**Kick-off: hanging scale for farms and workshops**

Our dealers want a battery-powered digital crane scale. Farmers and small workshops weigh livestock, feed, engines and scrap under a hoist, and the dial scales they use now are hard to read and slow to tare. We plan 20,000 a year at a works cost of no more than 30 euros, calibration included.

What it must do:
- Weigh up to 454 kg (1000 lb) in steps of 0.2 kg, with tare, and show kg, lb or N.
- Take no permanent set at 150% of the rated load and not break below 300%.
- Hang on hoist hooks whose section is up to 20 mm wide and 40 mm high.
- Take slings and rings up to 15 mm thick. They must not slip off when the load goes slack. One thumb opens the hook, with 4 to 15 N wherever it presses.
- Hang true when the pull is up to 20 degrees off, in any direction.
- Keep its reading when someone steadies it by the display.

Limits under load: 280 mm high, because barn hoists have little headroom, and 140 mm wide. Mass at most 0.85 kg with cells, since it is hung up overhead with one hand.

Display and power: digits at least 18 mm high, and a light for dark barns. Keys must work through a glove at 5 N or less. It runs on AA cells (up to 14.5 x 50.5 mm), 150 hours of weighing to a set. The user changes them without tools.

Environment: -10 to +40 C, dust, splashes and wet hands.

We have machining, presswork, injection moulding, welding and electronics assembly in house. Regular suppliers cover die casting, extrusion, forging, rubber, springs, heat treatment, plating, die-cut films and catalogue parts.

# The design

**What the brief comes down to**

The rated load is 454 kg, or 4,450 N. No set is allowed at 6.7 kN and no break below 13.4 kN. The load can come in aslant or twisting. One step in 2,270 must be readable, so nothing but the load may strain the sensing metal.

**Design decisions**

1. **The display stands beside the load path.** The load runs through shackle, screw pin, link, clevis pin and hook. The alternative is a case around the link. A 26 x 20 mm bar through its middle would push the cells behind the bar and the board in front of it, making the case about 60 mm deep instead of 50. The price of standing beside is that the empty scale hangs aslant and comes plumb only under load.

2. **Two crossed pins and no swivel.** The upper pin lets the link tilt one way and the lower pin lets the hook swing the other, 30 degrees or more each. A swivel would need a nut and thrust bearing, about 30 mm more on 254 mm, which breaks the 280 mm limit and adds cost. The link must therefore stand some twist.

3. **The link is the load cell.** A bought cell with an eye at each end costs more and adds joints. One piece serves as lug, sensor and fork.
   - A 21 x 22 mm window leaves two pillars of 2.5 x 20 mm. Mean stress is 4,450 / (2 x 2.5 x 20) = 44.5 MPa.
   - A solid 10 x 10 mm neck has the same area but a bending modulus of only 167 mm³. Pillars 23.5 mm apart between centres give about 1,070 mm³ sideways.
   - The pillars also bow, so their inner faces should see about 64 MPa, and the bridge about 1.1 mV/V. Both are estimates to be tested.
   - The material is aluminium 7075-T6. The link's 43 cm³ would weigh 0.22 kg more in steel and take the scale to about 0.97 kg, over the limit.
   - It is milled from bar and anodised, which gives true gauge faces and fork bores in line. Milling asks for round inside corners, hence R6 in the window.

4. **Gauges that cancel what isn't load.** Each pillar's inner face carries a rosette with one grid along the load and one across. The four grids form a full bridge, in which bending and temperature largely cancel. At 3.3 V it gives 3.6 mV, or 1.6 µV a step, so a 24-bit converter reads it. Neutral-curing silicone lines the window and anchors the wires.

5. **A long shackle with a screw pin.** The bar is 10 mm and the legs are 24 mm apart inside, with 50 mm clear above the link.
   - At the crown, 2,225 N x 17 mm / 98.2 mm³ = 385 MPa. Curvature raises the inside by about 1.29, to 495 MPa.
   - 42CrMo4 at 39 HRC yields at 1,080 MPa. The shackle is forged, since 20,000 a year pays for dies and welded eyes would be a risk. Both eyes are cut in one set-up. Shackle and screw pin are chromed and must be baked straight after, or hydrogen from the bath may crack them.
   - The screw pin sees 2,225 x 12 / 98.2 = 272 MPa in the middle and about 310 MPa at the first thread root. Class 10.9 yields at 940 MPa. It is cold headed with its thread rolled. The tilting link could unscrew it, so its tab has a 2 mm hole, and a 1 mm stainless wire ties it to the shackle's leg.

6. **An eye hook on a plain clevis pin.** The hook is forged from 42CrMo4 with its parting in the plane of the hook.
   - Its back is 18.5 x 15 mm. Bending gives 4,450 x 20 / 520 = 170 MPa. With a curvature factor of about 1.5 and 20 MPa of direct pull, that makes 275 MPa.
   - The latch boss joins the neck with R8, because a corner there would be a notch on the tension side.
   - The clevis pin is 10 mm and turned from 42CrMo4. It bears 2,225 x 9.25 / 98.2 = 210 MPa, and two circlips hold it.
   - The round eye touches the pin at a point and beds in there. As the pin can turn, the dent has to form in the eye, where it fits the pin at any turn. The hook is therefore tempered to 30 HRC, which gives way to a contact pressure of about 3,000 MPa, and the pin to 45 HRC, which stands about 4,400. At 30 HRC the hook yields at about 750 MPa. Its eye bears more than its back: as a plain ring of 9 mm bar, 4,450 x 13.5 / (3.14 x 71.6) = 267 MPa, or 355 with curvature, and 533 at 150%. The pin is coated with zinc flake, since a plating bath could make steel this hard brittle.

7. **A latch that shuts itself.** It is folded from 1 mm stainless 304 and turns on a 3 mm rivet. Pulled from within, it presses harder on the hook's tip. Open, it leaves 18 mm. A double torsion spring of 0.9 mm wire is wound 38 degrees when the latch is shut, which takes about 5 N to start in the middle of the web.

8. **The housing holds the link above the gauges only.** Four M3 screws and a snug saddle grip the link above the window. Below that, the cover clears it by 1 mm front and back and 1.5 mm sideways. A hand's pull on the display then goes up to the shackle, and the pillars feel only slight bending as the scale tilts. The saddle has 0.1 mm of play a side, because a squeeze there would show as weight.

9. **Cells behind the board.** A pocket for three cells is 58 x 45.5 mm. Beside the display it would take the width from 126 to over 170 mm, past the 140 mm limit. Behind the board it fits in a case of 95 x 81 x 50 mm. Both shells and the door are moulded in ABS with walls of about 2.5 mm and drafted sides. The door's own U-spring is its catch, so it needs no tool or extra part.

10. **One film over window and keys.** Rubber keys would need their own part and seal. An unbroken polyester film spans a recess at each key and is pressed onto a tactile switch, after a 0.1 mm gap and 0.25 mm of stroke. Tolerances can bring the stroke to 0.6 mm, so the recess is 0.8 mm deep. A ring 0.4 mm high is embossed round each key, its middle left level, and unfolds where a level film would have to stretch. It costs one die-cut and embossed piece.

**Bought parts**

- LCD glass with 21 mm digits, LED backlight, three tactile switches
- Strain gauges, terminal strip, sealant
- Circlips DIN 471 10 x 1, a semi-tubular rivet 3 x 17, M3 x 8 and 2.9 x 9.5 screws
- Stainless locking wire, 1 mm
- AA cells

**Other made pieces**

- Contacts: stamped from 0.4 mm steel, nickel plated
- Cell springs: coiled from 0.5 mm music wire
- Pane, gasket and the sounder's membrane: cut on steel-rule dies
- Board: two layers, FR4

**Order of assembly**

1. Bond gauges and terminal strip in the link's window, wire them and seal.
2. Solder switches, backlight and LCD to the board. Mask switches, sockets, sounder and display and lacquer the rest.
3. Stick pane, overlay and gasket to the front shell, then screw in the board.
4. Screw the front shell to the link and plug in the bridge wires.
5. Stick the membrane over the sounder's holes in the rear shell. Solder springs to contacts, push the contacts into the shell and fold their tags. Solder and plug in the supply wires.
6. Close the shells and drive the two rear cover screws and the four case screws.
7. Put spring and latch on the hook and set the rivet.
8. Pin the hook in the fork and seat both circlips.
9. Fit shackle and screw pin and wire the pin's tab, then fit cells and door. Preload to 7.5 kN and calibrate.

**Check against the brief**

The model doesn't yet have the latch's stronger spring, moved web and set-back flanges that this text calls for. The wire on the screw pin's tab and the board's sounder, sockets and circuit aren't drawn.

- 454 kg in 0.2 kg steps: to be tested after calibration, over -10 to +40 C. Tare and unit have a key each; their software isn't shown yet.
- No set at 150%: met by calculation for the sections. The worst are the hook's eye, with 533 of 750 MPa, and the shackle's crown, with 740 of 1,080. **To be tested at one contact**: the round hook eye touches the pin at a point and beds in there. The preload of 7.5 kN before calibration passes 6.7 kN, so this is done at the works; the crown then bears 495 x 7.5 / 4.45 = 834 MPa and the eye 598. The dent forms in the eye, which gives way at 3,000 MPa against the pin's 4,400. The test must show that nothing more sets there at 6.7 kN, with the pin turned as well.
- No break below 300%: to be tested. The crown should hold to about 1.7 x 1,080 / 495 = 3.7 times the rating and the hook's eye to 1.7 x 750 / 355 = 3.6 times, as a round bar bears 1.7 times the bending at first yield before it yields right through.
- Hoist hook 20 x 40 mm: met, with 24 x 50 mm.
- Sling of 15 mm: met, with 18 mm. The latch shuts behind a slack one; what pull it stands is to be tested.
- Latch at 4 to 15 N: met in the middle of the web, with about 5 N to start it and just under 12 N fully open. **Missed at its tip**, where 5 x 18 / 31 = 3 N starts it, **and close to the rivet**, where it takes 5 x 18 / 5 = 18 N to start it and 43 N fully open. A stiffer spring would load the wire more. The spring must start at 4.5 x 31 = 140 N mm instead of 90, and the web 20 mm from the rivet, where (140 + 43 x 5 - 90) / 20 = 13 N opens it fully, with the flanges above it set back from the thumb; wire, turns and legs are to be worked out, and the latch may grow wider.
- 20 degrees off: met across the screw pin, where the link tilts 30 or more. **Not shown along it**: there only the hook swings, and unless the shackle rocks on the hoist's hook, the link reads up to 1 - cos 20° = 6% low. How far it rocks on a 20 mm hook has to be worked out, and the bow reshaped if that is too little. The hook doesn't swivel, so a turning load twists the link. It should stand about 120 Nm, to be tested.
- Hand on the display: clearances met at nominal size; the effect on the reading is to be tested.
- Height 280 mm: met, 254 mm. Width 140 mm: met, 126 mm.
- Mass 0.85 kg: estimated at 0.75 kg, to be weighed.
- Digits of 18 mm: met, 21 mm.
- Keys at 5 N: about 3.5 N at nominal size, even with a level film. **To be tested at the long end of the tolerances**, where a level film may take 9 N for a full 0.6 mm stroke. Of this the switch takes 1.6 N and bending about 1.1 N; the rest stretches the film by 0.6² / (2 x 4) = 0.045 mm a side. The embossed ring holds 2 x 0.4 x 0.41 = 0.33 mm in reserve, and may take 5 - 1.6 - 1.1 = 2.3 N to unfold.
- 150 hours: met at room temperature, with 2,400 mAh / 12 mA = 200 h unlit and 2,400 / (12 + 2) = 171 h lit; to be tested in the cold, where cells give less. If they fall short, the bridge, which draws 3.3 V / 350 ohm = 9.4 mA, must be fed in pulses. At its full 20 mA the light would leave only 2,400 / 32 = 75 h, so a resistor holds it at 2 mA, and an idle timer puts it out. Whether 2 mA is bright enough is to be tried in a dark barn.
- Cells changed without tools: met, as the door's catch lets go at about 7 N. The largest cells fit: three take 43.5 of 45.5 mm, and 50.5 mm of length leaves the spring 5.8 mm.
- Dust and splashes: to be tested. The film seals the face and a 0.1 mm polyester membrane the sounder's holes, but the seam is only lapped and the gap round the link is open. The board is therefore lacquered. How loud the sounder is through its membrane is to be tested too.
- 30 euros: not costed. Forging, the one-piece link, the hook without a swivel, the single film and the moulded catch serve it.

design.py (build123d, millimetres) builds the pieces and their assembly, and ends with product, the parts list, where each made piece names the folder of its shop programs. Its other words: bodies: what moves as one, the first standing still; joins: how the copies of a body hold; joints: a tree, each at 0 in the pose drawn; flexible: thin and springy; stops: copies that meet at the end of a range; springs: their two ends; cables: drawn only; order: each copy with the way it comes from, and how far; show: about six seconds of the product at work; stands: false if it is held, hung or bolted down; mounted: what a wall, door or bench holds; set: formed after fitting; comes_out: pulls right out; slack: loose by nature, but captive; in_place: wound, tied or threaded where it sits; carries: the load of its use; yearly: how many are made in a year; spec: the ratings, loads, sizes and flows of such a product; turn: leaves its place by turning; unit: two parts of one bought reducer or screw. Part 1 of 2:

FILE: design.py
"""Digital crane scale, 454 kg: shackle, gauged link and latch hook, with the display beside the load path."""
from functools import cache
from math import copysign, cos, radians, sin, tan

from build123d import *


RATED = 4450  # newtons
FOOT = (Align.CENTER, Align.CENTER, Align.MIN)
HEAD = (Align.CENTER, Align.CENTER, Align.MAX)

# Link; heights from the clevis pin
CLEVIS_Z, PIN_SPAN, PIN_D, BORE_D, LUG_BORE_D = 89.8, 89, 10, 10.2, 10.5
LINK_W, LINK_T = 26, 20
FORK_T, FORK_DROP, FORK_END_R, FORK_TOP = 26, 13, 12, 25
SLOT_W, SLOT_TOP, STEP_R, STEP_CHAMFER = 11, 18.5, 3, 1
NECK_Z, NECK_L, NECK_R, PILLAR_W = 43, 22, 6, 2.5  # a window leaves two pillars: 1.1 mV/V at the rated load, and 120 Nm of twist
NECK_GAP = LINK_W - 2 * PILLAR_W
COVER_SCREW_Z, COVER_SCREW_PITCH, M3_CORE, M3_DEEP = 62.5, 15, 2.5, 8

# Shackle and screw pin, ISO M10 x 1.5
BAR_D, LEG_PITCH, LEG_L = 10, 34, 51.5
EYE_D, EYE_T, EYE_R, EYE_BLEND = 21, 11, 3, 6
EYE_SEAT_D, EYE_DRAFT = 15, 10  # the eyes' faces are flat cones, EYE_T apart at this diameter; one is faced for the collar
SCREW_PIN_L, THREAD_L, THREAD_PITCH = 45.5, 13.5, 1.5  # the thread runs out before the tapped eye
COLLAR_D, COLLAR_T, TAB_W, TAB_T, TAB_L, TAB_TURN = 14, 2.5, 12.5, 5, 10, 14
TAB_HOLE_D = 2  # for the wire that ties the tab to the shackle's leg

# Clevis pin; grooves to DIN 471 for a 10 mm shaft
CLEVIS_L, CLEVIS_CHAMFER, GROOVE_D, GROOVE_W, CLIP_T = 33, 0.5, 9.6, 1.1, 1
GROOVE_AT = LINK_W / 2 + 0.2

# Hook, from the middle of its eye, the tip toward +x
HOOK_EYE_D, HOOK_RING_D, HOOK_BLEND, HOOK_SWING = 18, 9, 6, 13
HOOK_CROWN = 0.38  # the egg-shaped section is thickest at this share of its depth
HOOK_ROWS = [  # inner edge, outer edge, thickness
    ((9.5, -11.5), (-12, -9.5), 6),
    ((5, -18), (-12.5, -15.5), 10),
    ((2, -25), (-13, -22), 10.5),
    ((-1, -32), (-15, -27), 11),
    ((-5.5, -40), (-22.5, -33), 13.5),
    ((-9.5, -48), (-28, -43), 14.5),
    ((-11, -56), (-29.5, -56), 15),
    ((-10, -62.5), (-25.5, -71), 15),
    ((-6, -68), (-14.5, -83), 15),
    ((1, -69.5), (0.5, -87.5), 14.5),
    ((7.5, -67.5), (14.5, -83), 13.5),
    ((12.5, -62.5), (23.5, -72), 12),
    ((16.5, -56), (27.5, -61.5), 10.5),
    ((21, -49), (30, -53.5), 9),
    ((25.5, -43), (32.5, -47.5), 7.5),
    ((29.5, -40), (34.5, -44), 6),
    ((33, -39.5), (34.5, -41), 2),
]
PIVOT, PIVOT_D, BOSS_R, BOSS_T, BOSS_BLEND, FORGE_DRAFT = (13, -21), 3.2, 4.5, 4, 8, 7
BOSS_ROOT = (2.5, PIVOT[1] - BOSS_R)  # blended, so that the boss leaves no notch in the neck's tension side
BOSS_WEB = [BOSS_ROOT, (-2, -33), (-6, -30), (-3, -13), (6, -12), (12, -1), (PIVOT[0] + BOSS_R, -1)]

# Latch, from its rivet
LATCH_W, LATCH_T, LATCH_BEND_R = 15, 1, 1
EAR_R, WEB_OUT, WEB_FROM, WEB_TO = 5, 7, 5, 31
FLANGE_EDGE = [(-1.5, -9), (0.5, -WEB_TO)]
LATCH_SHUT, LATCH_OPENS = -2, 50.9
RIVET_D, RIVET_HEAD_D, RIVET_HEAD_H, RIVET_WALL, RIVET_ROLL = 3, 6, 1.2, 0.4, 0.7  # semi-tubular

# Double torsion spring; its legs' angles are from straight down
WIRE_D, COIL_R, COIL_PITCH, COIL_TURNS = 0.9, 4.5, 0.95, 3
COIL_HANG = -125  # the way in which the legs pull the coils, until they bear on the rivet
LOOP_W, LOOP_R, LOOP_L, LOOP_ANGLE = 5.4, 1.8, 19, -34
TAIL_L, TAIL_ANGLE, SPRING_PRELOAD = 16, 6.3, 38  # each coil is wound up by the preload when the latch is shut: 5 N in the middle of its web

# Housing: x and y from the middle of the face, z forward from the seam
CASE_X, CASE_Z, SEAM_Y = 61, CLEVIS_Z + 49.5, 4
CASE_W, CASE_H, SIDE_R, CORNER_R, EDGE_R = 95, 81, 145, 9, 2
FRONT_D, REAR_D, WALL, FACE_WALL, DRAFT, RIB_DRAFT = 29, 21, 2.5, 2.8, 1.5, 0.5
COVER_LEFT, COVER_H, COVER_Y, COVER_R, COVER_D = 17, 42, -1, 1, {1: 18, -1: 13}
LINK_SNUG, LINK_GAP = 0.1, 1  # the cover hugs the link above the neck and must not touch it below
LINK_SIDE_GAP = 1.5  # more room sideways, where the housing can turn on its screws; it relieves the cover's end wall
SADDLE_Y, SADDLE_REACH = 5.5, 22
COVER_BORE_D, COVER_BORE_R, COVER_FLOOR, COVER_BOSS_D = 7, 0.5, 1.8, 11
LIP_T, LIP_H, PLAY = 1.15, 2, 0.15
PANEL_H, PANEL_INSET, PANEL_R, PANEL_DEEP, OVERLAY_T = 58, 3, 3, 0.8, 0.15
WINDOW_W, WINDOW_H, WINDOW_R, WINDOW_Y = 63, 28.5, 2.5, 6
PANE_T, PANE_LAP = 0.75, 1.5  # backs the overlay and guards the glass
KEY_W, KEY_H, KEY_R, KEY_PITCH, KEY_Y = 16.5, 11.5, 2.5, 21, -19.5  # here the overlay spans a recess and is pressed onto a switch
KEY_DEEP, KEY_HOLE_D, KEY_GAP, KEY_TRAVEL = 0.8, 5, 0.1, 0.25  # deeper than the longest stroke, 0.6
KEY_RING_D, KEY_RING_W, KEY_RING_H = 9, 1.8, 0.4  # embossed in the overlay, to unfold when a key is pressed
CASE_SCREWS = [(x, y) for x in (-34.5, 34.5) for y in (-30.5, 30.5)]
POST_D, PILOT_D, CLEAR_D, POST_Z, ROOT_R = 6, 2.2, 3.4, 14, 0.6
WELL_D, WELL_WALL, RIB_T, RIB_L = 6.2, 1.5, 1.3, 6
SOUND_HOLE_D, SOUND_HOLES = 2, [(24 - 4 * k, 32) for k in range(5)]  # behind the overload sounder
MEMBRANE_L, MEMBRANE_W, MEMBRANE_T = 22, 6, 0.1  # covers the sound holes from inside
INNER_Z, PANEL_Z, BACK_Z = FRONT_D - FACE_WALL, FRONT_D - PANEL_DEEP, WALL - REAR_D
KEYS = [(k * KEY_PITCH, KEY_Y) for k in (-1, 0, 1)]
COVER_SCREWS = [(s * COVER_SCREW_PITCH / 2 - CASE_X, CLEVIS_Z + COVER_SCREW_Z - CASE_Z) for s in (-1, 1)]

# Board and display
BOARD_W, BOARD_LOW, BOARD_HIGH, BOARD_T, BOARD_HOLE_D = 61, -29, 33, 1.6, 3.2
BOARD_SCREWS = [(-KEY_PITCH / 2, -24.5), (KEY_PITCH / 2, -24.5), (-26, 28.5), (26, 28.5)]
LCD_W, LCD_H, LCD_T, LIGHT_T, GASKET_T, GASKET_W = 70, 36, 2.7, 5, 2, 3
LEAD_PITCH, LEAD_D, LEAD_HOLE_D, LEAD_OUT = 2.54, 0.6, 1, 1.2
LCD_PINS = [((7.5 - k) * LEAD_PITCH, WINDOW_Y + LCD_H / 2 + 0.2) for k in range(16)]
LIGHT_PINS = [(28, WINDOW_Y + k * LEAD_PITCH / 2) for k in (-1, 1)]
SWITCH_H, SWITCH_BODY, SWITCH_PINS = 11, 3.5, [(x, y) for x in (-3.25, 3.25) for y in (-2.25, 2.25)]
BOARD_Z = PANEL_Z - KEY_GAP - SWITCH_H
BRIDGE_SOCKET, SUPPLY_SOCKET, SOCKET_PITCH = (-24, 13), (26, -11.2), 1.25  # latching JST GH, 4 and 2 ways, on the board's back

# Pocket for three IEC LR6 (AA) cells, its contacts and its door
CELL_D, CELL_L, CELL_PITCH, POCKET_DEEP, POCKET_WALL = 14.3, 50.3, 15, 15, 2
CONTACT_T, CONTACT_W, CONTACT_H, BUTTON_D, BUTTON_H = 0.4, 13.5, 14.7, 2.8, 0.8
CELL_SPRING_D, CELL_SPRING_WIRE, CELL_SPRING_COILS = 5.5, 0.5, 4
CELL_SPRING_L, CELL_SPRING_FREE = 6, 10.5  # 4.3 N on the shortest cell (49.2), 6 N on the longest (50.5)
TAG_W, TAG_L, TAG_HOLE_D, FOLD_R, SLOT_T, KEEPER = 3, 4, 1.2, 0.6, 0.55, 1.4
TAG_HOLE_AT, TAG_Y = TAG_L - TAG_W / 2, CONTACT_H + POCKET_WALL + CONTACT_T / 2
PIP_GAP = 6.2  # at a plus contact the keeper clears only the pip, and holds a reversed cell off
SIGN_X, SIGN_L, SIGN_W, SIGN_DEEP = 20, 6, 1.2, 0.3  # plus and minus in the pocket's floor
POCKET_L, POCKET_W, FLOOR_Z = CELL_L + CELL_SPRING_L + BUTTON_H + 2 * CONTACT_T, 3 * CELL_PITCH + 0.5, BACK_Z + POCKET_DEEP
CELL_ROWS = [Pos(0, k * CELL_PITCH) * Rot(Z=0 if k else 180) for k in (-1, 0, 1)]  # x runs from minus to plus
CONTACT_SEATS = [(0, CELL_PITCH, 1), (0, -CELL_PITCH / 2, 2), (180, CELL_PITCH, 1), (180, -CELL_PITCH / 2, 2)]  # end, y, cells
DOOR_L, DOOR_W, DOOR_R, DOOR_PLAY, LEDGE, LEDGE_T = 70, 48.5, 3, 0.25, 2, 1.5
GATE_NOTCH_W, GATE_NOTCH = 8, 0.8  # room for the mark of the door's gate
TONGUE_W, TONGUE_PITCH, TONGUE_L, TONGUE_T = 8, 26, 2.2, 1.5
CLIP_W, CLIP_X, CLIP_SPAN, CLIP_H, CLIP_LEG, CLIP_LEAN = 18, 32.5, 6.5, 13, 1.4, 3  # the U-spring lets go at 7 N
BARB, BARB_W, NAIL_LIP, NAIL_LIP_W, NAIL_LIP_T = 0.8, 3.5, 0.8, 8, 0.6
SCOOP_L, SCOOP_W, SCOOP_DEEP = 4.5, 10, 1.3  # lets a nail under the lip
CATCH_X, CLIP_PRELOAD = CLIP_X + CLIP_SPAN, 0.2

# Gauges and their seal
GAUGE_W, GAUGE_L, GAUGE_T, SEAL_W, SEAL_T, STRIP_W, STRIP_L, STRIP_T = 7, 10, 0.2, 18, 2, 5, 9, 0.5
GAUGE_SEATS = [Rot(Z=turn) * Pos(-NECK_GAP / 2, 0, NECK_Z) * Plane.YZ.location for turn in (0, 180)]  # on the pillars' inner faces
STRIP_SEAT = Pos(0, 0, NECK_Z + NECK_L / 2) * Rot(X=180)


def polar(length, angle):
    return Vector(length * cos(radians(angle)), length * sin(radians(angle)))


def make_link():
    with BuildPart() as link:
        with BuildSketch(Plane.XZ):
            with Locations((0, -FORK_DROP)):
                Rectangle(LINK_W, FORK_DROP + PIN_SPAN, align=(Align.CENTER, Align.MIN))
            with Locations((0, PIN_SPAN)):
                Circle(LINK_W / 2)
                Circle(LUG_BORE_D / 2, mode=Mode.SUBTRACT)
            with Locations((0, -FORK_DROP)):
                SlotOverall(2 * (FORK_DROP + SLOT_TOP), SLOT_W, rotation=90, mode=Mode.SUBTRACT)
            with Locations((0, NECK_Z)):
                RectangleRounded(NECK_GAP, NECK_L, NECK_R, mode=Mode.SUBTRACT)
        extrude(amount=FORK_T / 2, both=True)
        fillet(link.edges().filter_by(Axis.X).group_by(Axis.Z)[0], FORK_END_R)
        with BuildSketch(Plane.YZ):
            with Locations((0, FORK_TOP)), GridLocations(2 * LINK_T, 0, 2, 1):
                RectangleRounded(LINK_T, PIN_SPAN, STEP_R, align=(Align.CENTER, Align.MIN))
            with Locations((0, FORK_TOP + STEP_CHAMFER)), GridLocations(FORK_T, 0, 2, 1):
                RegularPolygon(2 * STEP_CHAMFER, 4)
            Circle(BORE_D / 2)
        extrude(amount=LINK_W, both=True, mode=Mode.SUBTRACT)
        for face in (Plane.XZ, Plane.XZ.reverse()):
            with Locations(face.shift_origin((0, 0, COVER_SCREW_Z)).offset(LINK_T / 2)), GridLocations(COVER_SCREW_PITCH, 0, 2, 1):
                Cylinder(1.5, M3_DEEP, align=HEAD, mode=Mode.SUBTRACT)
                Cylinder(M3_CORE / 2, LINK_T, align=HEAD, mode=Mode.SUBTRACT)
    return link.part


def shackle_forging():
    with BuildPart() as forging:
        with BuildLine():
            leg = Line((-LEG_PITCH / 2, 0), (-LEG_PITCH / 2, LEG_L))
            bow = JernArc(leg @ 1, leg % 1, LEG_PITCH / 2, -180)
            Line(bow @ 1, (LEG_PITCH / 2, 0))
        with BuildSketch(Plane(leg @ 0, x_dir=(1, 0, 0), z_dir=leg % 0)):
            Circle(BAR_D / 2)
        sweep()
        with BuildSketch():
            with GridLocations(LEG_PITCH, 0, 2, 1):
                Trapezoid(EYE_T + EYE_SEAT_D * tan(radians(EYE_DRAFT)), EYE_D / 2, 90 - EYE_DRAFT, rotation=180, align=(Align.CENTER, Align.MIN))
            fillet(vertices().group_by(Axis.Y)[0], EYE_R)
        revolve(axis=Axis.X)
        fillet(forging.edges().filter_by(GeomType.BSPLINE), EYE_BLEND)
    return forging.part


def make_shackle():
    with BuildPart() as shackle:
        add(shackle_forging())
        split(bisect_by=Plane.YZ.offset(-(LEG_PITCH + EYE_T) / 2))
        Cylinder(LUG_BORE_D / 2, LEG_PITCH, rotation=(0, 90, 0), align=HEAD, mode=Mode.SUBTRACT)
        Cylinder(PIN_D / 2, LEG_PITCH, rotation=(0, 90, 0), align=FOOT, mode=Mode.SUBTRACT)  # M10
    return shackle.part


def make_screw_pin():
    with BuildPart() as pin:
        Cylinder(PIN_D / 2, SCREW_PIN_L, align=HEAD)
        chamfer(pin.edges().sort_by(Axis.Z)[0], 1)
        Cylinder(COLLAR_D / 2, COLLAR_T, align=FOOT)
        fillet(pin.edges().group_by(Axis.Z)[-1], 0.5)
        with BuildSketch(Plane.XY.offset(COLLAR_T)):
            SlotOverall(TAB_W, TAB_T)
        extrude(amount=TAB_L)
        fillet(pin.edges().group_by(Axis.Z)[-1], 0.2)
        with Locations((0, 0, COLLAR_T + TAB_L / 2)):
            Cylinder(TAB_HOLE_D / 2, 2 * TAB_T, rotation=(90, 0, 0), mode=Mode.SUBTRACT)
    return pin.part


def make_clevis_pin():
    with BuildPart() as pin:
        with BuildSketch(Plane.XZ):
            Rectangle(PIN_D / 2, CLEVIS_L, align=(Align.MIN, Align.CENTER))
            chamfer(vertices().group_by(Axis.X)[-1], CLEVIS_CHAMFER)
            with Locations((GROOVE_D / 2, 0)), GridLocations(0, 2 * GROOVE_AT + GROOVE_W, 1, 2):
                Rectangle(1, GROOVE_W, align=(Align.MIN, Align.CENTER), mode=Mode.SUBTRACT)
        revolve(axis=Axis.Z)
    return pin.part


def latch_boss():
    with BuildPart() as boss:
        with BuildSketch():
            with BuildLine():
                nose = CenterArc(PIVOT, BOSS_R, -90, 90)
                Polyline(nose @ 0, *BOSS_WEB, nose @ 1)
            make_face()
            fillet(vertices().sort_by_distance(BOSS_ROOT)[0], BOSS_BLEND)
        extrude(amount=BOSS_T / 2, dir=(0, 0, 1), taper=FORGE_DRAFT)
        fillet(boss.edges().group_by(Axis.Z)[-1], 1.2)
        mirror(about=Plane.XY)
    return boss.part


@cache
def hook_forging():
    with BuildPart() as forging:
        for inner, outer, thick in HOOK_ROWS:
            across = Vector(outer) - Vector(inner)
            with BuildSketch(Plane(Vector(inner) + across / 2, x_dir=across, z_dir=across.cross(Vector(0, 0, 1)))):
                with BuildLine():
                    crown = (across.length * (HOOK_CROWN - 0.5), 0)
                    EllipticalCenterArc(crown, across.length * (1 - HOOK_CROWN), thick / 2, start_angle=-90, arc_size=180)
                    EllipticalCenterArc(crown, across.length * HOOK_CROWN, thick / 2, start_angle=90, arc_size=180)
                make_face()
        loft()
        Torus((HOOK_EYE_D + HOOK_RING_D) / 2, HOOK_RING_D / 2, rotation=(0, 0, 90))
        fillet(forging.edges(Select.NEW), HOOK_BLEND)
        add(latch_boss())
    return forging.part


def make_hook():
    with BuildPart() as hook:
        add(hook_forging())
        with Locations(PIVOT):
            Cylinder(PIVOT_D / 2, 2 * BOSS_T, mode=Mode.SUBTRACT)
    return hook.part


def latch_flange():
    """The flat of one flange with its ear, up to where the bend begins."""
    bend = WEB_OUT - LATCH_T - LATCH_BEND_R
    with BuildSketch() as flange:
        with BuildLine():
            ear = CenterArc((0, 0), EAR_R, 0, 205)
            Polyline(ear @ 1, *FLANGE_EDGE, (bend, -WEB_TO), ear @ 0)
        make_face()
        fillet([v for v in vertices() if (round(v.X, 1), round(v.Y, 1)) in FLANGE_EDGE], 2)
        Circle(PIVOT_D / 2, mode=Mode.SUBTRACT)
    return flange.sketch


def make_latch():
    bend = WEB_OUT - LATCH_T - LATCH_BEND_R
    with BuildPart() as latch:
        with BuildSketch(Plane.XZ.offset(WEB_FROM)):
            with Locations((WEB_OUT - LATCH_W, 0)):
                RectangleRounded(2 * LATCH_W, LATCH_W, LATCH_BEND_R + LATCH_T)
                RectangleRounded(2 * (LATCH_W - LATCH_T), LATCH_W - 2 * LATCH_T, LATCH_BEND_R, mode=Mode.SUBTRACT)
            split(bisect_by=Plane.YZ.offset(bend))
        extrude(amount=WEB_TO - WEB_FROM)
        with BuildSketch(Plane.XY.offset(-LATCH_W / 2), Plane.XY.offset(LATCH_W / 2 - LATCH_T)):
            add(latch_flange())
        extrude(amount=LATCH_T)
    return latch.part


COIL_WRAP = 360 * COIL_TURNS + 180 + LOOP_ANGLE - TAIL_ANGLE
COIL_RISE = COIL_PITCH * COIL_WRAP / 360
LOOP_END = polar(-COIL_R, LOOP_ANGLE) + polar(LOOP_L, LOOP_ANGLE - 90)
TAIL_END = polar(COIL_R, TAIL_ANGLE) + polar(TAIL_L, TAIL_ANGLE - 90) + Vector(0, 0, LOOP_W / 2 + COIL_RISE)


def make_latch_spring():
    with BuildPart() as spring:
        with BuildLine():
            coil = [polar(-COIL_R, LOOP_ANGLE - COIL_WRAP * k / 48) + Vector(0, 0, LOOP_W / 2 + COIL_RISE * k / 48) for k in range(49)]
            loop = FilletPolyline(LOOP_END, LOOP_END + Vector(0, 0, LOOP_W / 2), coil[0], radius=LOOP_R)
            tail = Line(coil[-1], TAIL_END)
            Spline(coil, tangents=(loop % 1, tail % 0), tangent_scalars=(1, 1))
        with BuildSketch(Plane(LOOP_END)):
            Circle(WIRE_D / 2)
        sweep()
        mirror(about=Plane.XY)
    return spring.part


@cache
def outline(inset=0):
    """The barrel-sided outline of the display housing."""
    with BuildSketch() as face:
        Rectangle(CASE_W + 2, CASE_H - 2 * inset)
        for side in (0, 180):
            with Locations(Rot(Z=side) * Pos(SIDE_R - CASE_W / 2)):
                Circle(SIDE_R - inset, mode=Mode.INTERSECT)
        fillet(vertices(), CORNER_R - inset)
    return face.sketch

@cache
def shell_form(way, wall=0):
    """Housing and link cover of the front (1) or rear (-1) shell; with a wall, the room inside them."""
    depth = FRONT_D - wall * FACE_WALL / WALL if way > 0 else REAR_D - wall
    with BuildPart() as form:
        with BuildSketch(), Locations((wall - CASE_X - COVER_LEFT, COVER_Y)):
            Rectangle(CASE_X, COVER_H - 2 * wall, align=(Align.MIN, Align.CENTER))
        extrude(amount=COVER_D[way] - wall, taper=DRAFT)
        fillet(form.edges().filter_by(lambda e: e.center().Z > 1), COVER_R / 2 if wall else COVER_R)
        extrude(outline(wall), depth, dir=(0, 0, 1), taper=DRAFT)
        fillet(form.edges().group_by(Axis.Z)[-1], EDGE_R / 2 if wall else EDGE_R)
        if not wall:
            root = form.edges().filter_by_position(Axis.X, -CASE_W / 2, 4 - CASE_W / 2).filter_by_position(Axis.Z, 1, COVER_D[way] + 0.1)
            fillet(root, COVER_R)
    return form.part if way > 0 else form.part.mirror(Plane.XY)


def posts(places, d, tip, root):
    """Drafted round posts or wells, d across at the height tip."""
    wide = d / 2 + abs(root - tip) * tan(radians(RIB_DRAFT))
    return [Pos(*spot, tip) * Rot(X=180 * (root < tip)) * Solid.make_cone(d / 2, wide, abs(root - tip)) for spot in places]


def post_roots(shell, places, z):
    return shell.edges().filter_by(GeomType.CIRCLE).filter_by(lambda e: any(e.arc_center == Vector(*spot, z) for spot in places))


def link_way(way):
    """The link's passage: snug in the saddle and the cover's upper wall, clear in its lower wall."""
    with BuildPart() as passage:
        for gap, side, draft, down in ((LINK_SNUG, LINK_SNUG, RIB_DRAFT, -1), (LINK_GAP, LINK_SIDE_GAP, DRAFT, 1)):
            deep = LINK_T / 2 + gap + way * SEAM_Y
            with BuildSketch(Plane.XZ), Locations((-CASE_X, 0)):
                Trapezoid(LINK_W + 2 * (side + deep * tan(radians(draft))), deep, 90 - draft, rotation=90 - 90 * way, align=(Align.CENTER, Align.MIN))
            extrude(amount=down * (COVER_H / 2 + 2))
    return passage.part


def saddle(way):
    """A cross wall just above the neck; with the upper wall it keeps the housing from turning on its screws."""
    with BuildPart() as wall:
        with BuildSketch(), Locations((-CASE_X, SADDLE_Y)):
            Rectangle(2 * SADDLE_REACH, RIB_T)
        extrude(amount=way * FRONT_D, taper=-RIB_DRAFT)
    return wall.part


def cover_bores(way):
    """Counterbores for the screws that hold a shell on the link."""
    seat = SEAM_Y + way * LINK_T / 2
    return posts(COVER_SCREWS, COVER_BORE_D, seat + way * COVER_FLOOR, way * COVER_D[way]) + posts(COVER_SCREWS, CLEAR_D, seat, seat + way * COVER_FLOOR)

def bare_shell(way):
    with BuildPart() as shell:
        add(shell_form(way))
        add([shell_form(way, WALL) - saddle(way), link_way(way)], mode=Mode.SUBTRACT)
        add(posts(COVER_SCREWS, COVER_BOSS_D, SEAM_Y + way * LINK_T / 2, way * (COVER_D[way] - WALL / 2)))
        add(cover_bores(way), mode=Mode.SUBTRACT)
        fillet(post_roots(shell, COVER_SCREWS, way * COVER_D[way]), COVER_BORE_R)
    return shell.part


def panel(inset=0):
    """The outline of the overlay's seat."""
    with BuildSketch() as face:
        add(outline(PANEL_INSET + PANEL_DEEP + inset))
        Rectangle(CASE_W, PANEL_H - 2 * (PANEL_DEEP + inset), mode=Mode.INTERSECT)
        fillet(vertices(), PANEL_R - PANEL_DEEP - inset)
    return face.sketch


def window(more=0):
    return Pos(0, WINDOW_Y) * RectangleRounded(WINDOW_W + 2 * more, WINDOW_H + 2 * more, WINDOW_R + more, mode=Mode.PRIVATE)


def face_openings():
    """Seats of overlay and pane, the window, and the keys' recesses with a hole for each switch's stem."""
    with BuildPart() as openings:
        with BuildSketch(Plane.XY.offset(PANEL_Z)):
            add(panel())
        extrude(amount=PANEL_DEEP, taper=-45)
        with BuildSketch(Plane.XY.offset(PANEL_Z)):
            add(window())
            with Locations(KEYS):
                Circle(KEY_HOLE_D / 2)
        extrude(amount=INNER_Z - PANEL_Z)
        with BuildSketch(Plane.XY.offset(PANEL_Z)), Locations(KEYS):
            RectangleRounded(KEY_W, KEY_H, KEY_R)
        extrude(amount=-KEY_DEEP, taper=DRAFT)
        with BuildSketch(Plane.XY.offset(PANEL_Z)):
            add(window(PANE_LAP + 0.2))
        extrude(amount=-PANE_T)
    return openings.part


def lip_rebate():
    return extrude(outline(WALL - LIP_T - PLAY), LIP_H + PLAY, dir=(0, 0, 1), mode=Mode.PRIVATE)


def make_front_shell():
    with BuildPart() as shell:
        add(bare_shell(1))
        add([face_openings(), lip_rebate()], mode=Mode.SUBTRACT)
        add(posts(CASE_SCREWS, POST_D, POST_Z, INNER_Z) + posts(BOARD_SCREWS, POST_D, BOARD_Z, INNER_Z))
        fillet(post_roots(shell, CASE_SCREWS + BOARD_SCREWS, INNER_Z), ROOT_R)
        with BuildSketch(Plane.XY.offset(POST_Z + 1)), Locations([(x, y + copysign(RIB_L / 2 + 2, y)) for x, y in CASE_SCREWS]):
            Rectangle(RIB_T, RIB_L)
        extrude(amount=INNER_Z - POST_Z - 0.5, taper=-RIB_DRAFT)
        add(posts(CASE_SCREWS, PILOT_D, INNER_Z, POST_Z) + posts(BOARD_SCREWS, PILOT_D, INNER_Z, BOARD_Z), mode=Mode.SUBTRACT)
    return shell.part


def contact_seat(end, y):
    """Where a contact stands: its x across the pocket, y into it, z toward the cell."""
    return Rot(Z=end) * Plane((POCKET_L / 2, y, FLOOR_Z - CONTACT_H), x_dir=(0, -1, 0), z_dir=(-1, 0, 0)).location


@cache
def rear_openings():
    """Door opening and nail scoop, cell pocket with its contact slots and signs, screw wells and sound holes."""
    with BuildPart() as openings:
        with BuildSketch(Plane.XY.offset(FLOOR_Z)):
            Rectangle(POCKET_L - 2 * (SLOT_T + KEEPER), POCKET_W)
            for end, y, cells in CONTACT_SEATS:
                with Locations(Rot(Z=end) * Pos(POCKET_L / 2, y)):
                    Rectangle(SLOT_T, CONTACT_W + (cells - 1) * CELL_PITCH, align=(Align.MAX, Align.CENTER))
                    Rectangle(2 * (SLOT_T + KEEPER), TAG_W + (cells - 1) * CELL_PITCH, align=(Align.MAX, Align.CENTER))
            with Locations(CELL_ROWS):
                Rectangle(POCKET_L, PIP_GAP)
                Rectangle(POCKET_L / 2, CONTACT_W - 2 * KEEPER, align=(Align.MAX, Align.CENTER))
        extrude(amount=-POCKET_DEEP, taper=-RIB_DRAFT)
        with BuildSketch(Plane.XY.offset(FLOOR_Z)), GridLocations(0, CELL_PITCH, 1, 2):
            Rectangle(CELL_L - 10, 1.4)
        extrude(amount=-4.5, taper=DRAFT, mode=Mode.SUBTRACT)
        with BuildSketch(Plane.XY.offset(FLOOR_Z)), Locations(CELL_ROWS):
            with GridLocations(2 * SIGN_X, 0, 2, 1):
                Rectangle(SIGN_W, SIGN_L)
            with Locations((SIGN_X, 0)):
                Rectangle(SIGN_L, SIGN_W)
        extrude(amount=SIGN_DEEP)
        with BuildSketch(Plane.XY.offset(BACK_Z)):
            with Locations((DOOR_PLAY, 0)):  # the U-spring holds the door against the end with the tongues
                RectangleRounded(DOOR_L + 2 * DOOR_PLAY, DOOR_W + 2 * DOOR_PLAY, DOOR_R + DOOR_PLAY)
            Rectangle(CATCH_X - CLIP_PRELOAD, CLIP_W + 2, align=(Align.MIN, Align.CENTER))
            Rectangle(GATE_NOTCH_W, DOOR_W / 2 + GATE_NOTCH, align=(Align.CENTER, Align.MAX))
        extrude(amount=-WALL)
        with BuildSketch(Plane.XZ), Locations((CATCH_X, -REAR_D)):
            Trapezoid(2 * SCOOP_L, SCOOP_DEEP, 30, align=(Align.CENTER, Align.MIN))
        extrude(amount=SCOOP_W / 2, both=True)
        add(posts(CASE_SCREWS, WELL_D, POST_Z - POCKET_WALL, -REAR_D) + posts(CASE_SCREWS, CLEAR_D, POST_Z, POST_Z - POCKET_WALL))
        add(posts(SOUND_HOLES, SOUND_HOLE_D, BACK_Z, -REAR_D))
    return openings.part


def make_rear_shell():
    with BuildPart() as shell:
        add(bare_shell(-1))
        with BuildSketch():
            add(outline(WALL - LIP_T))
            add(outline(WALL), mode=Mode.SUBTRACT)
            Rectangle(CASE_W, COVER_H + 4, align=(Align.MAX, Align.CENTER), mode=Mode.SUBTRACT)
        extrude(amount=LIP_H)
        add(posts(CASE_SCREWS, WELL_D + 2 * WELL_WALL, POST_Z, BACK_Z))
        fillet(post_roots(shell, CASE_SCREWS, BACK_Z), ROOT_R)
        with BuildSketch(Plane.XY.offset(BACK_Z)):
            RectangleRounded(DOOR_L + 2 * LEDGE, DOOR_W + 2 * LEDGE, DOOR_R + LEDGE)
            with Locations((-CLIP_X + 0.5, 0)), GridLocations(0, TONGUE_PITCH, 1, 2):
                Rectangle(10, TONGUE_W + 1, align=(Align.MAX, Align.CENTER), mode=Mode.SUBTRACT)
            with Locations((CLIP_X - 0.5, 0)):
                Rectangle(10, CLIP_W + 2, align=(Align.MIN, Align.CENTER), mode=Mode.SUBTRACT)
        extrude(amount=LEDGE_T)
        with BuildSketch(Plane.XY.offset(FLOOR_Z + POCKET_WALL)):
            RectangleRounded(POCKET_L + 2 * POCKET_WALL, POCKET_W + 2 * POCKET_WALL, POCKET_WALL)
        extrude(amount=-POCKET_DEEP - POCKET_WALL, taper=-RIB_DRAFT)
        add(rear_openings(), mode=Mode.SUBTRACT)
        with Locations([contact_seat(end, y) * Pos(0, CONTACT_H, CONTACT_T) for end, y, _ in CONTACT_SEATS]):
            Box(TAG_W + 1, POCKET_WALL, 1.2, align=(Align.CENTER, Align.MIN, Align.CENTER), mode=Mode.SUBTRACT)
    return shell.part


def clip_section(inset):
    """The outer (0) or inner face of the door's U-spring, closed to a solid outline."""
    lean, half = CLIP_H * tan(radians(CLIP_LEAN)), CLIP_SPAN / 2 - inset
    with BuildSketch() as section:
        with Locations((CLIP_X + CLIP_SPAN / 2, 0)):
            Polygon((-half, -WALL), (half, -WALL), (half, 0), (half - lean, CLIP_H - inset), (lean - half, CLIP_H - inset), (-half, 0), align=None)
        fillet(vertices().group_by(Axis.Y)[-1], half - lean - 0.1)
    return section.sketch


def clip_wedge(width, draft):
    """A block along the U-spring whose sides lean in from the door."""
    with BuildPart() as wedge:
        with BuildSketch(Plane.YZ):
            Trapezoid(width, CLIP_H + 1, 90 - draft, align=(Align.CENTER, Align.MIN))
            Trapezoid(width, CLIP_H, 90 - draft, align=(Align.CENTER, Align.MIN), rotation=180)
        extrude(amount=DOOR_L)
    return wedge.part


def make_door():
    with BuildPart() as door:
        with BuildSketch(Plane.XZ):
            add(clip_section(0))
            add(clip_section(CLIP_LEG), mode=Mode.SUBTRACT)
        extrude(amount=CLIP_W, both=True)
        with BuildSketch(*[Plane.XZ.offset(side * (CLIP_W - BARB_W) / 2) for side in (-1, 1)]), Locations((CATCH_X, 0)):
            Polygon((-1, PLAY), (BARB, PLAY), (BARB, 0.6), (-1, 5), align=None)
        extrude(amount=BARB_W / 2, both=True)
        with Locations((CATCH_X, 0, -WALL)):
            Box(2 * NAIL_LIP, NAIL_LIP_W, NAIL_LIP_T, align=FOOT)
        add(clip_wedge(CLIP_W, 1), mode=Mode.INTERSECT)
        with BuildSketch():
            RectangleRounded(DOOR_L, DOOR_W, DOOR_R)
            with Locations((CLIP_X + CLIP_LEG, 0)):
                Rectangle(10, CLIP_W + 2, align=(Align.MIN, Align.CENTER), mode=Mode.SUBTRACT)
        extrude(amount=-WALL)
        with BuildSketch(Plane.XZ.offset(TONGUE_PITCH / 2), Plane.XZ.offset(-TONGUE_PITCH / 2)):
            nose = -DOOR_L / 2 - TONGUE_L
            Polygon((-CLIP_X, 0), (-CLIP_X, TONGUE_T), (nose, TONGUE_T), (nose, 0.5), (-DOOR_L / 2 - 1, PLAY), (-DOOR_L / 2, PLAY), (-DOOR_L / 2, 0), align=None)
        extrude(amount=TONGUE_W / 2, both=True)
    return door.part


def buttons(cells):
    """On each cell's axis; a button meets the plus pip, or centres the spring at minus."""
    return [((k - (cells - 1) / 2) * CELL_PITCH, CONTACT_H - CELL_D / 2) for k in range(cells)]


def contact_plate(cells):
    with BuildPart() as plate:
        Box(CONTACT_W + (cells - 1) * CELL_PITCH, CONTACT_H, CONTACT_T, align=(Align.CENTER, Align.MIN, Align.MIN))
        fillet(plate.edges().filter_by(Axis.Z), 0.5)
        for z, mode in ((CONTACT_T, Mode.ADD), (0, Mode.SUBTRACT)):
            with Locations(Pos(Z=z)), Locations(buttons(cells)):
                Cone(BUTTON_D / 2 + BUTTON_H, BUTTON_D / 2, BUTTON_H, align=FOOT, mode=mode)
    return plate.part


def make_contact(cells):
    """Its tag passes through the pocket's floor and is folded over behind it; on an end contact it takes the wire."""
    with BuildPart() as contact:
        add(contact_plate(cells))
        with BuildSketch(Plane.YZ):
            with BuildLine():
                FilletPolyline((CONTACT_H, CONTACT_T / 2), (TAG_Y, CONTACT_T / 2), (TAG_Y, TAG_L), radius=FOLD_R)
            trace(line_width=CONTACT_T)
        extrude(amount=TAG_W / 2, both=True)
        with Locations((0, TAG_Y, TAG_HOLE_AT)):
            Cylinder(TAG_HOLE_D / 2, 1, rotation=(90, 0, 0), mode=Mode.SUBTRACT)
    return contact.part


def make_end_contact():
    return make_contact(1)


def make_bridge_contact():
    return make_contact(2)


def make_cell_spring():
    with BuildPart() as spring:
        Cylinder(CELL_SPRING_D / 2, CELL_SPRING_L, align=FOOT)
        Cylinder(CELL_SPRING_D / 2 - CELL_SPRING_WIRE, CELL_SPRING_L, align=FOOT, mode=Mode.SUBTRACT)
    return spring.part


def key_ring():
    with BuildPart() as ring:
        with BuildSketch(Plane.XZ), Locations((KEY_RING_D / 2, 0)):
            Trapezoid(KEY_RING_W, KEY_RING_H, 45, align=(Align.CENTER, Align.MIN))
        revolve(axis=Axis.Z)
    return ring.part


def make_overlay():
    """One unbroken film seals window and keys; it is clear, and printed from behind."""
    with BuildPart() as overlay:
        with BuildSketch():
            add(panel(0.2))
        extrude(amount=OVERLAY_T)
        for z, mode in ((OVERLAY_T, Mode.ADD), (0, Mode.SUBTRACT)):
            add([Pos(*spot, z) * key_ring() for spot in KEYS], mode=mode)
    return overlay.part


def make_pane():
    with BuildPart() as pane:
        with BuildSketch():
            add(window(PANE_LAP))
        extrude(amount=PANE_T)
    return pane.part


def make_gasket():
    """Foam frame that presses the glass on its backlight, squeezed by 30%"""
    with BuildPart() as gasket:
        with BuildSketch():
            RectangleRounded(LCD_W, LCD_H, 1)
            RectangleRounded(LCD_W - 2 * GASKET_W, LCD_H - 2 * GASKET_W, 1, mode=Mode.SUBTRACT)
        extrude(amount=GASKET_T)
    return gasket.part


def make_membrane():
    """Film that keeps splashes out of the sound holes."""
    with BuildPart() as membrane:
        with BuildSketch():
            RectangleRounded(MEMBRANE_L, MEMBRANE_W, 1)
        extrude(amount=MEMBRANE_T)
    return membrane.part


def make_board():
    with BuildPart() as board:
        with BuildSketch():
            with Locations((0, BOARD_LOW)):
                RectangleRounded(BOARD_W, BOARD_HIGH - BOARD_LOW, 2, align=(Align.CENTER, Align.MIN))
            with Locations(BOARD_SCREWS):
                Circle(BOARD_HOLE_D / 2, mode=Mode.SUBTRACT)
            with Locations(LCD_PINS + LIGHT_PINS + [(x + u, y + v) for x, y in KEYS for u, v in SWITCH_PINS]):
                Circle(LEAD_HOLE_D / 2, mode=Mode.SUBTRACT)
        extrude(amount=BOARD_T)
    return board.part


# Bought parts


def leaded(size, centre, lift, pins):
    """A block that stands on wire leads, from the board's face."""
    with BuildPart() as part:
        with Locations((*centre, lift)):
            Box(*size, align=FOOT)
        with Locations(Pos(Z=-BOARD_T - LEAD_OUT)), Locations(pins):
            Cylinder(LEAD_D / 2, BOARD_T + LEAD_OUT + lift + 1.5, align=FOOT)
    return part.part


def make_lcd():
    return leaded((LCD_W, LCD_H, LCD_T), (0, WINDOW_Y), LIGHT_T, LCD_PINS)


def make_backlight():
    return leaded((LCD_W, LCD_H - 2, LIGHT_T), (0, WINDOW_Y), 0, LIGHT_PINS)


def make_switch():
    with BuildPart() as switch:
        add(leaded((6.2, 6.2, SWITCH_BODY), (0, 0), 0, SWITCH_PINS))
        with Locations((0, 0, SWITCH_BODY)):
            Cylinder(1.8, 2 + KEY_TRAVEL, align=HEAD, mode=Mode.SUBTRACT)
    return switch.part


def make_switch_stem():
    return Pos(Z=SWITCH_H) * Cylinder(1.75, SWITCH_H - SWITCH_BODY + 2, align=HEAD)


def make_circlip():
    with BuildPart() as clip:
        with BuildSketch():
            with Locations((0, 0.4)):
                Circle(6.2)
            with Locations((0, -6.2)), GridLocations(3.8, 0, 2, 1):
                RectangleRounded(3, 3.4, 1)
                Circle(0.75, mode=Mode.SUBTRACT)
            Circle(GROOVE_D / 2, mode=Mode.SUBTRACT)
            Rectangle(1, 9, align=(Align.CENTER, Align.MAX), mode=Mode.SUBTRACT)
        extrude(amount=CLIP_T)
    return clip.part


def make_pan_screw(d, length, head_d, head_h, point):
    with BuildPart() as screw:
        Cylinder(head_d / 2, head_h, align=FOOT)
        fillet(screw.edges().sort_by(Axis.Z)[-1], head_h * 0.6)
        with Locations((0, 0, head_h)), PolarLocations(0, 2, angular_range=180):
            Box(d, 0.7, 1.5, align=HEAD, mode=Mode.SUBTRACT)
        Cylinder(d / 2, length - point, align=HEAD)
        with Locations((0, 0, -length)):
            Cone(d / 2 - point / 2, d / 2, point, align=FOOT)
    return screw.part


def make_rivet():
    """As set: the hollow end is rolled over to a stop, with a force that neither swells the shank nor folds the ears."""
    with BuildPart() as rivet:
        with BuildSketch(Plane.XZ):
            with Locations((RIVET_D / 2 - RIVET_WALL + RIVET_ROLL, 0)):
                Circle(RIVET_ROLL)
            split(bisect_by=Plane.XZ, keep=Keep.BOTTOM)
            Rectangle(RIVET_D / 2, LATCH_W, align=(Align.MIN, Align.MAX))
            Rectangle(RIVET_D / 2 - RIVET_WALL, RIVET_D / 2, align=(Align.MIN, Align.MAX), mode=Mode.SUBTRACT)
            with Locations((0, -LATCH_W)):
                Rectangle(RIVET_HEAD_D / 2, RIVET_HEAD_H, align=(Align.MIN, Align.MAX))
            fillet(vertices().group_by(Axis.Y)[0].sort_by(Axis.X)[-1], 1)
        revolve(axis=Axis.Z)
    return rivet.part


def make_cell():
    with BuildPart() as cell:
        Cylinder(CELL_D / 2, CELL_L - 1.2, align=FOOT)
        chamfer(cell.edges().filter_by(GeomType.CIRCLE), 0.4)
        Cylinder(2.55, CELL_L, align=FOOT)
    return cell.part


def make_gauge():
    return Box(GAUGE_W, GAUGE_L, GAUGE_T, align=FOOT)


def make_terminal_strip():
    return Box(STRIP_W, STRIP_L, STRIP_T, align=FOOT)


def make_seal():
    """Silicone lines the link's window: it covers gauges, leads and strip, and anchors the four wires."""
    covered = [STRIP_SEAT * make_terminal_strip(), *[seat * make_gauge() for seat in GAUGE_SEATS]]
    with BuildPart() as seal:
        with BuildSketch(Plane.XZ), Locations((0, NECK_Z)):
            RectangleRounded(NECK_GAP, NECK_L, NECK_R)
            RectangleRounded(NECK_GAP - 2 * SEAL_T, NECK_L - 2 * SEAL_T, NECK_R - SEAL_T, mode=Mode.SUBTRACT)
        extrude(amount=SEAL_W / 2, both=True)
        add(covered, mode=Mode.SUBTRACT)
    return seal.part


# Places
LINK = Pos(0, 0, CLEVIS_Z)
SHACKLE = Pos(0, 0, CLEVIS_Z + PIN_SPAN) * Plane.YZ.location
SCREW_PIN = Pos(0, -(LEG_PITCH + EYE_T) / 2, CLEVIS_Z + PIN_SPAN) * Rot(X=90) * Rot(Z=TAB_TURN)
CLEVIS = LINK * Plane((0, 0, 0), x_dir=(0, -1, 0), z_dir=(-1, 0, 0)).location
HOOK = CLEVIS * Rot(Z=HOOK_SWING) * Pos(0, (PIN_D - HOOK_EYE_D) / 2 + 0.05)

RIVET = HOOK * Pos(PIVOT)
COILS = RIVET * Pos(polar(COIL_R - (WIRE_D + RIVET_D) / 2, COIL_HANG))
CASE = Pos(CASE_X, SEAM_Y, CASE_Z) * Rot(90, 0, 0)
BOARD = CASE * Pos(Z=BOARD_Z)
FLIP = Rot(0, 180, 0)
GAUGES, STRIP = [LINK * seat for seat in GAUGE_SEATS], LINK * STRIP_SEAT
CONTACTS = [CASE * contact_seat(end, y) for end, y, _ in CONTACT_SEATS]
CELL_SPRINGS = [CASE * row * Pos(CONTACT_T - POCKET_L / 2, 0, FLOOR_Z - CELL_D / 2) * Rot(Y=90) for row in CELL_ROWS]

if __name__ == "__main__":
    machine_screw, tapping_screw = make_pan_screw(3, 8, 5.6, 2.4, 0.4), make_pan_screw(2.9, 9.5, 5.5, 2.4, 2.3)
    switch, stem, circlip, cell, cell_spring = make_switch(), make_switch_stem(), make_circlip(), make_cell(), make_cell_spring()
    gauge, end_contact, bridge_contact = make_gauge(), make_end_contact(), make_bridge_contact()
    assembly = Compound(children=[
        SHACKLE * make_shackle(),  # Shackle-1
        SCREW_PIN * make_screw_pin(),  # Screw pin-1
        LINK * make_link(),  # Load link-1
        CLEVIS * make_clevis_pin(),  # Clevis pin-1
        *[CLEVIS * side * Pos(Z=GROOVE_AT + 0.05) * circlip for side in (Pos(), FLIP)],  # Circlip
        HOOK * make_hook(),  # Hook-1
        RIVET * Rot(Z=LATCH_SHUT) * make_latch(),  # Latch-1
        COILS * make_latch_spring(),  # Latch spring-1
        RIVET * Pos(Z=LATCH_W / 2) * make_rivet(),  # Latch rivet-1
        *[place * gauge for place in GAUGES],  # Strain gauge
        LINK * make_seal(),  # Gauge sealant-1
        STRIP * make_terminal_strip(),  # Terminal strip-1
        CASE * make_front_shell(),  # Front shell-1
        CASE * make_rear_shell(),  # Rear shell-1
        *[CASE * Pos(*spot, SEAM_Y) * side * Pos(Z=LINK_T / 2 + COVER_FLOOR) * machine_screw for side in (Pos(), FLIP) for spot in COVER_SCREWS],  # Cover screw
        *[CASE * Pos(*spot, POST_Z - POCKET_WALL) * FLIP * tapping_screw for spot in CASE_SCREWS],  # Case screw
        CASE * Pos(Z=PANEL_Z) * make_overlay(),  # Overlay-1
        CASE * Pos(Z=PANEL_Z - PANE_T) * make_pane(),  # Window pane-1
        BOARD * Pos(Z=-BOARD_T) * make_board(),  # Main board-1
        *[BOARD * Pos(*spot, -BOARD_T) * FLIP * tapping_screw for spot in BOARD_SCREWS],  # Board screw
        *[BOARD * Pos(spot) * switch for spot in KEYS],  # Key switch
        *[BOARD * Pos(spot) * stem for spot in KEYS],  # Key switch stem
        BOARD * make_backlight(),  # Backlight-1
        BOARD * make_lcd(),  # LCD-1
        CASE * Pos(0, WINDOW_Y, INNER_Z - GASKET_T) * make_gasket(),  # Display gasket-1
        CASE * Pos(*SOUND_HOLES[2], BACK_Z) * make_membrane(),  # Sound membrane-1
        *[place * end_contact for place in CONTACTS[::2]],  # End contact
        *[place * bridge_contact for place in CONTACTS[1::2]],  # Bridge contact
        *[place * cell_spring for place in CELL_SPRINGS],  # Cell spring
        *[place * Pos(Z=CELL_SPRING_L) * cell for place in CELL_SPRINGS],  # Cell
        CASE * Pos(Z=BACK_Z) * make_door(),  # Battery door-1
    ])


def at(place, *point):
    return list((place * Pos(*point)).position)


def copies(name, count):
    return [f"{name}-{k + 1}" for k in range(count)]


def wire(colour, d, *through):
    return {"d": d, "finish": f"{colour} plastic", "through": [["scale", point, way] for point, way in through]}


def plug(socket, ways):
    """The contacts of a socket; the wires are crimped into its plug, which is not drawn"""
    return [at(BOARD, socket[0] + (k - (ways - 1) / 2) * SOCKET_PITCH, socket[1], -BOARD_T) for k in range(ways)]


RIGHT, LEFT, BACK, FRONT, UP, DOWN = [1, 0, 0], [-1, 0, 0], [0, 1, 0], [0, -1, 0], [0, 0, 1], [0, 0, -1]
TABS = [at(STRIP, 0, 2 * k - 3, STRIP_T) for k in range(4)]  # E+, E-, S-, S+
ROSETTE = (-2, 0, 2)  # a gauge's tabs: end of the axial grid, common, end of the cross grid
bridge_leads = [  # the second rosette is fed the other way round, so that the two halves add
    wire("red", 0.3, (at(gauge, x, GAUGE_L / 2 - 1, GAUGE_T), UP), (TABS[tab], way))
    for gauge, way, tabs in zip(GAUGES, (RIGHT, LEFT), ((0, 2, 1), (1, 3, 0))) for x, tab in zip(ROSETTE, tabs)]
sensor_wires = [  # through the silicone to the link's back, then in a slack loop to the plug
    wire(colour, 0.9, (tab, DOWN), (at(LINK, k - 1.5, SEAL_W / 2, NECK_Z + NECK_L / 2 - 1.3), BACK), (at(LINK, LINK_W / 2, LINK_T / 2 + 2, NECK_Z + k), RIGHT),
         (at(CASE, k - 35, -12, 4), DOWN), (at(CASE, k - 25, -8, 4), UP), (way, FRONT))
    for k, (colour, tab, way) in enumerate(zip(("red", "black", "white", "green"), TABS, plug(BRIDGE_SOCKET, 4)))]
SLACK = ([((10, 12), LEFT), ((-5, 5), DOWN), ((10, -2), RIGHT)], [((-20, -4), RIGHT), ((-5, -16), RIGHT), ((16, -16), RIGHT)])
supply_wires = [  # long enough to be plugged in with the shells side by side
    wire(colour, 1, (at(contact, TAG_HOLE_D / 2 + 0.4, TAG_Y + CONTACT_T / 2, TAG_HOLE_AT), FRONT), *[(at(CASE, *spot, 5), heading) for spot, heading in loop], (way, FRONT))
    for colour, contact, loop, way in zip(("red", "black"), CONTACTS[::2], SLACK, plug(SUPPLY_SOCKET, 2))]
SPRUNG = {"End contact-2": "Cell spring-1", "Bridge contact-1": "Cell spring-2", "Bridge contact-2": "Cell spring-3"}

product = {
    "name": "Digital crane scale",
    "yearly": 20000,
    "pieces": {
        # The crown bears 495 MPa at the rated load; at 39 HRC it yields at 1080, above the proof load of twice that
        "Shackle": {"folder": "shackle", "material": "alloy steel 42CrMo4", "finish": "chrome",
                    "threads": [{"male": False, "d": PIN_D, "pitch": THREAD_PITCH, "from": [(LEG_PITCH - EYE_T) / 2, 0, 0], "to": [(LEG_PITCH + EYE_T) / 2, 0, 0]}]},
        # 270 MPa in bending at the rated load; hardened and tempered to class 10.9, it yields at 940
        "Screw pin": {"folder": "screw_pin", "material": "bolt steel 23MnB4", "finish": "chrome",
                      "threads": [{"male": True, "d": PIN_D, "pitch": THREAD_PITCH, "from": [0, 0, -SCREW_PIN_L], "to": [0, 0, THREAD_L - SCREW_PIN_L]}]},
        "Load link": {"folder": "load_link", "material": "aluminium 7075-T6", "finish": "aluminium"},
        # The pin is tempered to 45 HRC and the hook to 30, so that the dent from bedding in forms in the hook's eye
        "Clevis pin": {"folder": "clevis_pin", "material": "alloy steel 42CrMo4", "finish": "zinc steel"},
        "Hook": {"folder": "hook", "material": "alloy steel 42CrMo4", "finish": "zinc steel"},
        "Latch": {"folder": "latch", "material": "stainless steel 304", "finish": "stainless steel"},
        "Latch spring": {"folder": "latch_spring", "material": "spring steel", "finish": "zinc steel", "flexible": True},
        "Front shell": {"folder": "front_shell", "material": "ABS", "finish": "black plastic"},
        "Rear shell": {"folder": "rear_shell", "material": "ABS", "finish": "black plastic"},
        "Battery door": {"folder": "battery_door", "material": "ABS", "finish": "black plastic"},
        "Overlay": {"folder": "overlay", "material": "PET", "finish": "clear"},
        "Window pane": {"folder": "window_pane", "material": "PC", "finish": "clear"},
        "Display gasket": {"folder": "display_gasket", "material": "foam", "finish": "black rubber"},
        "Sound membrane": {"folder": "sound_membrane", "material": "PET", "finish": "clear"},
        "End contact": {"folder": "end_contact", "material": "steel DC01", "finish": "nickel", "set": True},
        "Bridge contact": {"folder": "bridge_contact", "material": "steel DC01", "finish": "nickel", "set": True},
        "Cell spring": {"folder": "cell_spring", "material": "spring steel", "finish": "nickel"},
        "Main board": {"folder": "main_board", "material": "FR4", "finish": "green plastic"},
        "Circlip": {"bought": "circlip DIN 471 10x1", "material": "spring steel", "finish": "blackened steel", "flexible": True},
        "Latch rivet": {"bought": "semi-tubular rivet DIN 6791 3 x 17", "material": "cold-heading steel C10C", "finish": "zinc steel", "set": True},
        "Cover screw": {"bought": "ISO7045 M3x8"},
        "Case screw": {"bought": "TAPPING 2.9x9.5"},
        "Board screw": {"bought": "TAPPING 2.9x9.5"},
        "Cell": {"bought": "CELL AA"},
        "Strain gauge": {"bought": "foil strain gauge, half-bridge T rosette 2 x 350 ohm, modulus compensated", "material": "polyimide", "finish": "#b8741a plastic", "grams": 0.05},
        "Terminal strip": {"bought": "bondable 4-pad terminal strip", "material": "FR4", "finish": "copper", "grams": 0.1},
        "Gauge sealant": {"bought": "RTV silicone sealant, neutral-curing (alkoxy)", "material": "silicone", "finish": "white rubber", "grams": 2.7},
        "LCD": {"bought": "segment LCD glass 70 x 36, 5 digits, 4 x 12, 3.3 V", "material": "glass", "finish": "clear", "grams": 17},
        "Backlight": {"bought": "LED backlight panel 70 x 34, green, 20 mA", "material": "acrylic", "finish": "#9cf2c6 plastic", "grams": 12},  # run at 2 mA
        "Key switch": {"bought": "tactile switch 6 x 6 x 11, 1.6 N, 12 V 50 mA", "material": "PA6", "finish": "black plastic", "grams": 0.3},
        "Key switch stem": {"bought": "tactile switch 6 x 6 x 11, 1.6 N, 12 V 50 mA", "material": "PA6", "finish": "white plastic", "grams": 0.1},
    },
    "bodies": {
        "shackle": ["Shackle-1"],
        "screw pin": ["Screw pin-1"],
        "scale": ["Load link-1", "Window pane-1", "Terminal strip-1", "Gauge sealant-1", "Front shell-1", "Rear shell-1", "Battery door-1", "Overlay-1", "Display gasket-1", "Sound membrane-1",
                  "Main board-1", "LCD-1", "Backlight-1", *copies("Key switch", 3), *copies("Cell", 3), *copies("Cell spring", 3),
                  *[c for name in ("Strain gauge", "End contact", "Bridge contact") for c in copies(name, 2)],
                  *[c for name in ("Cover screw", "Case screw", "Board screw") for c in copies(name, 4)]],
        "clevis": ["Clevis pin-1", *copies("Circlip", 2)],
        "hook": ["Hook-1", "Latch spring-1"],
        "latch": ["Latch-1", "Latch rivet-1"],
        **{f"key {k}": [f"Key switch stem-{k}"] for k in (1, 2, 3)},
    },
    "joins": [
        *[[c, "Load link-1", "glue"] for c in (*copies("Strain gauge", 2), "Gauge sealant-1", "Terminal strip-1")],
        *[[c, "Main board-1", "solder"] for c in (*copies("Key switch", 3), "LCD-1", "Backlight-1")],
        *[[c, "Clevis pin-1", "snap"] for c in copies("Circlip", 2)],  # spread with pliers
        *[[c, "Front shell-1", "glue"] for c in ("Overlay-1", "Window pane-1", "Display gasket-1")],
        *[[c, "Rear shell-1", "stake"] for c in (*copies("End contact", 2), *copies("Bridge contact", 2))],
        ["Sound membrane-1", "Rear shell-1", "glue"],
        ["Battery door-1", "Rear shell-1", "snap"],
        *[[spring, contact, "solder"] for contact, spring in SPRUNG.items()],
        ["Latch rivet-1", "Latch-1", "stake"],
    ],
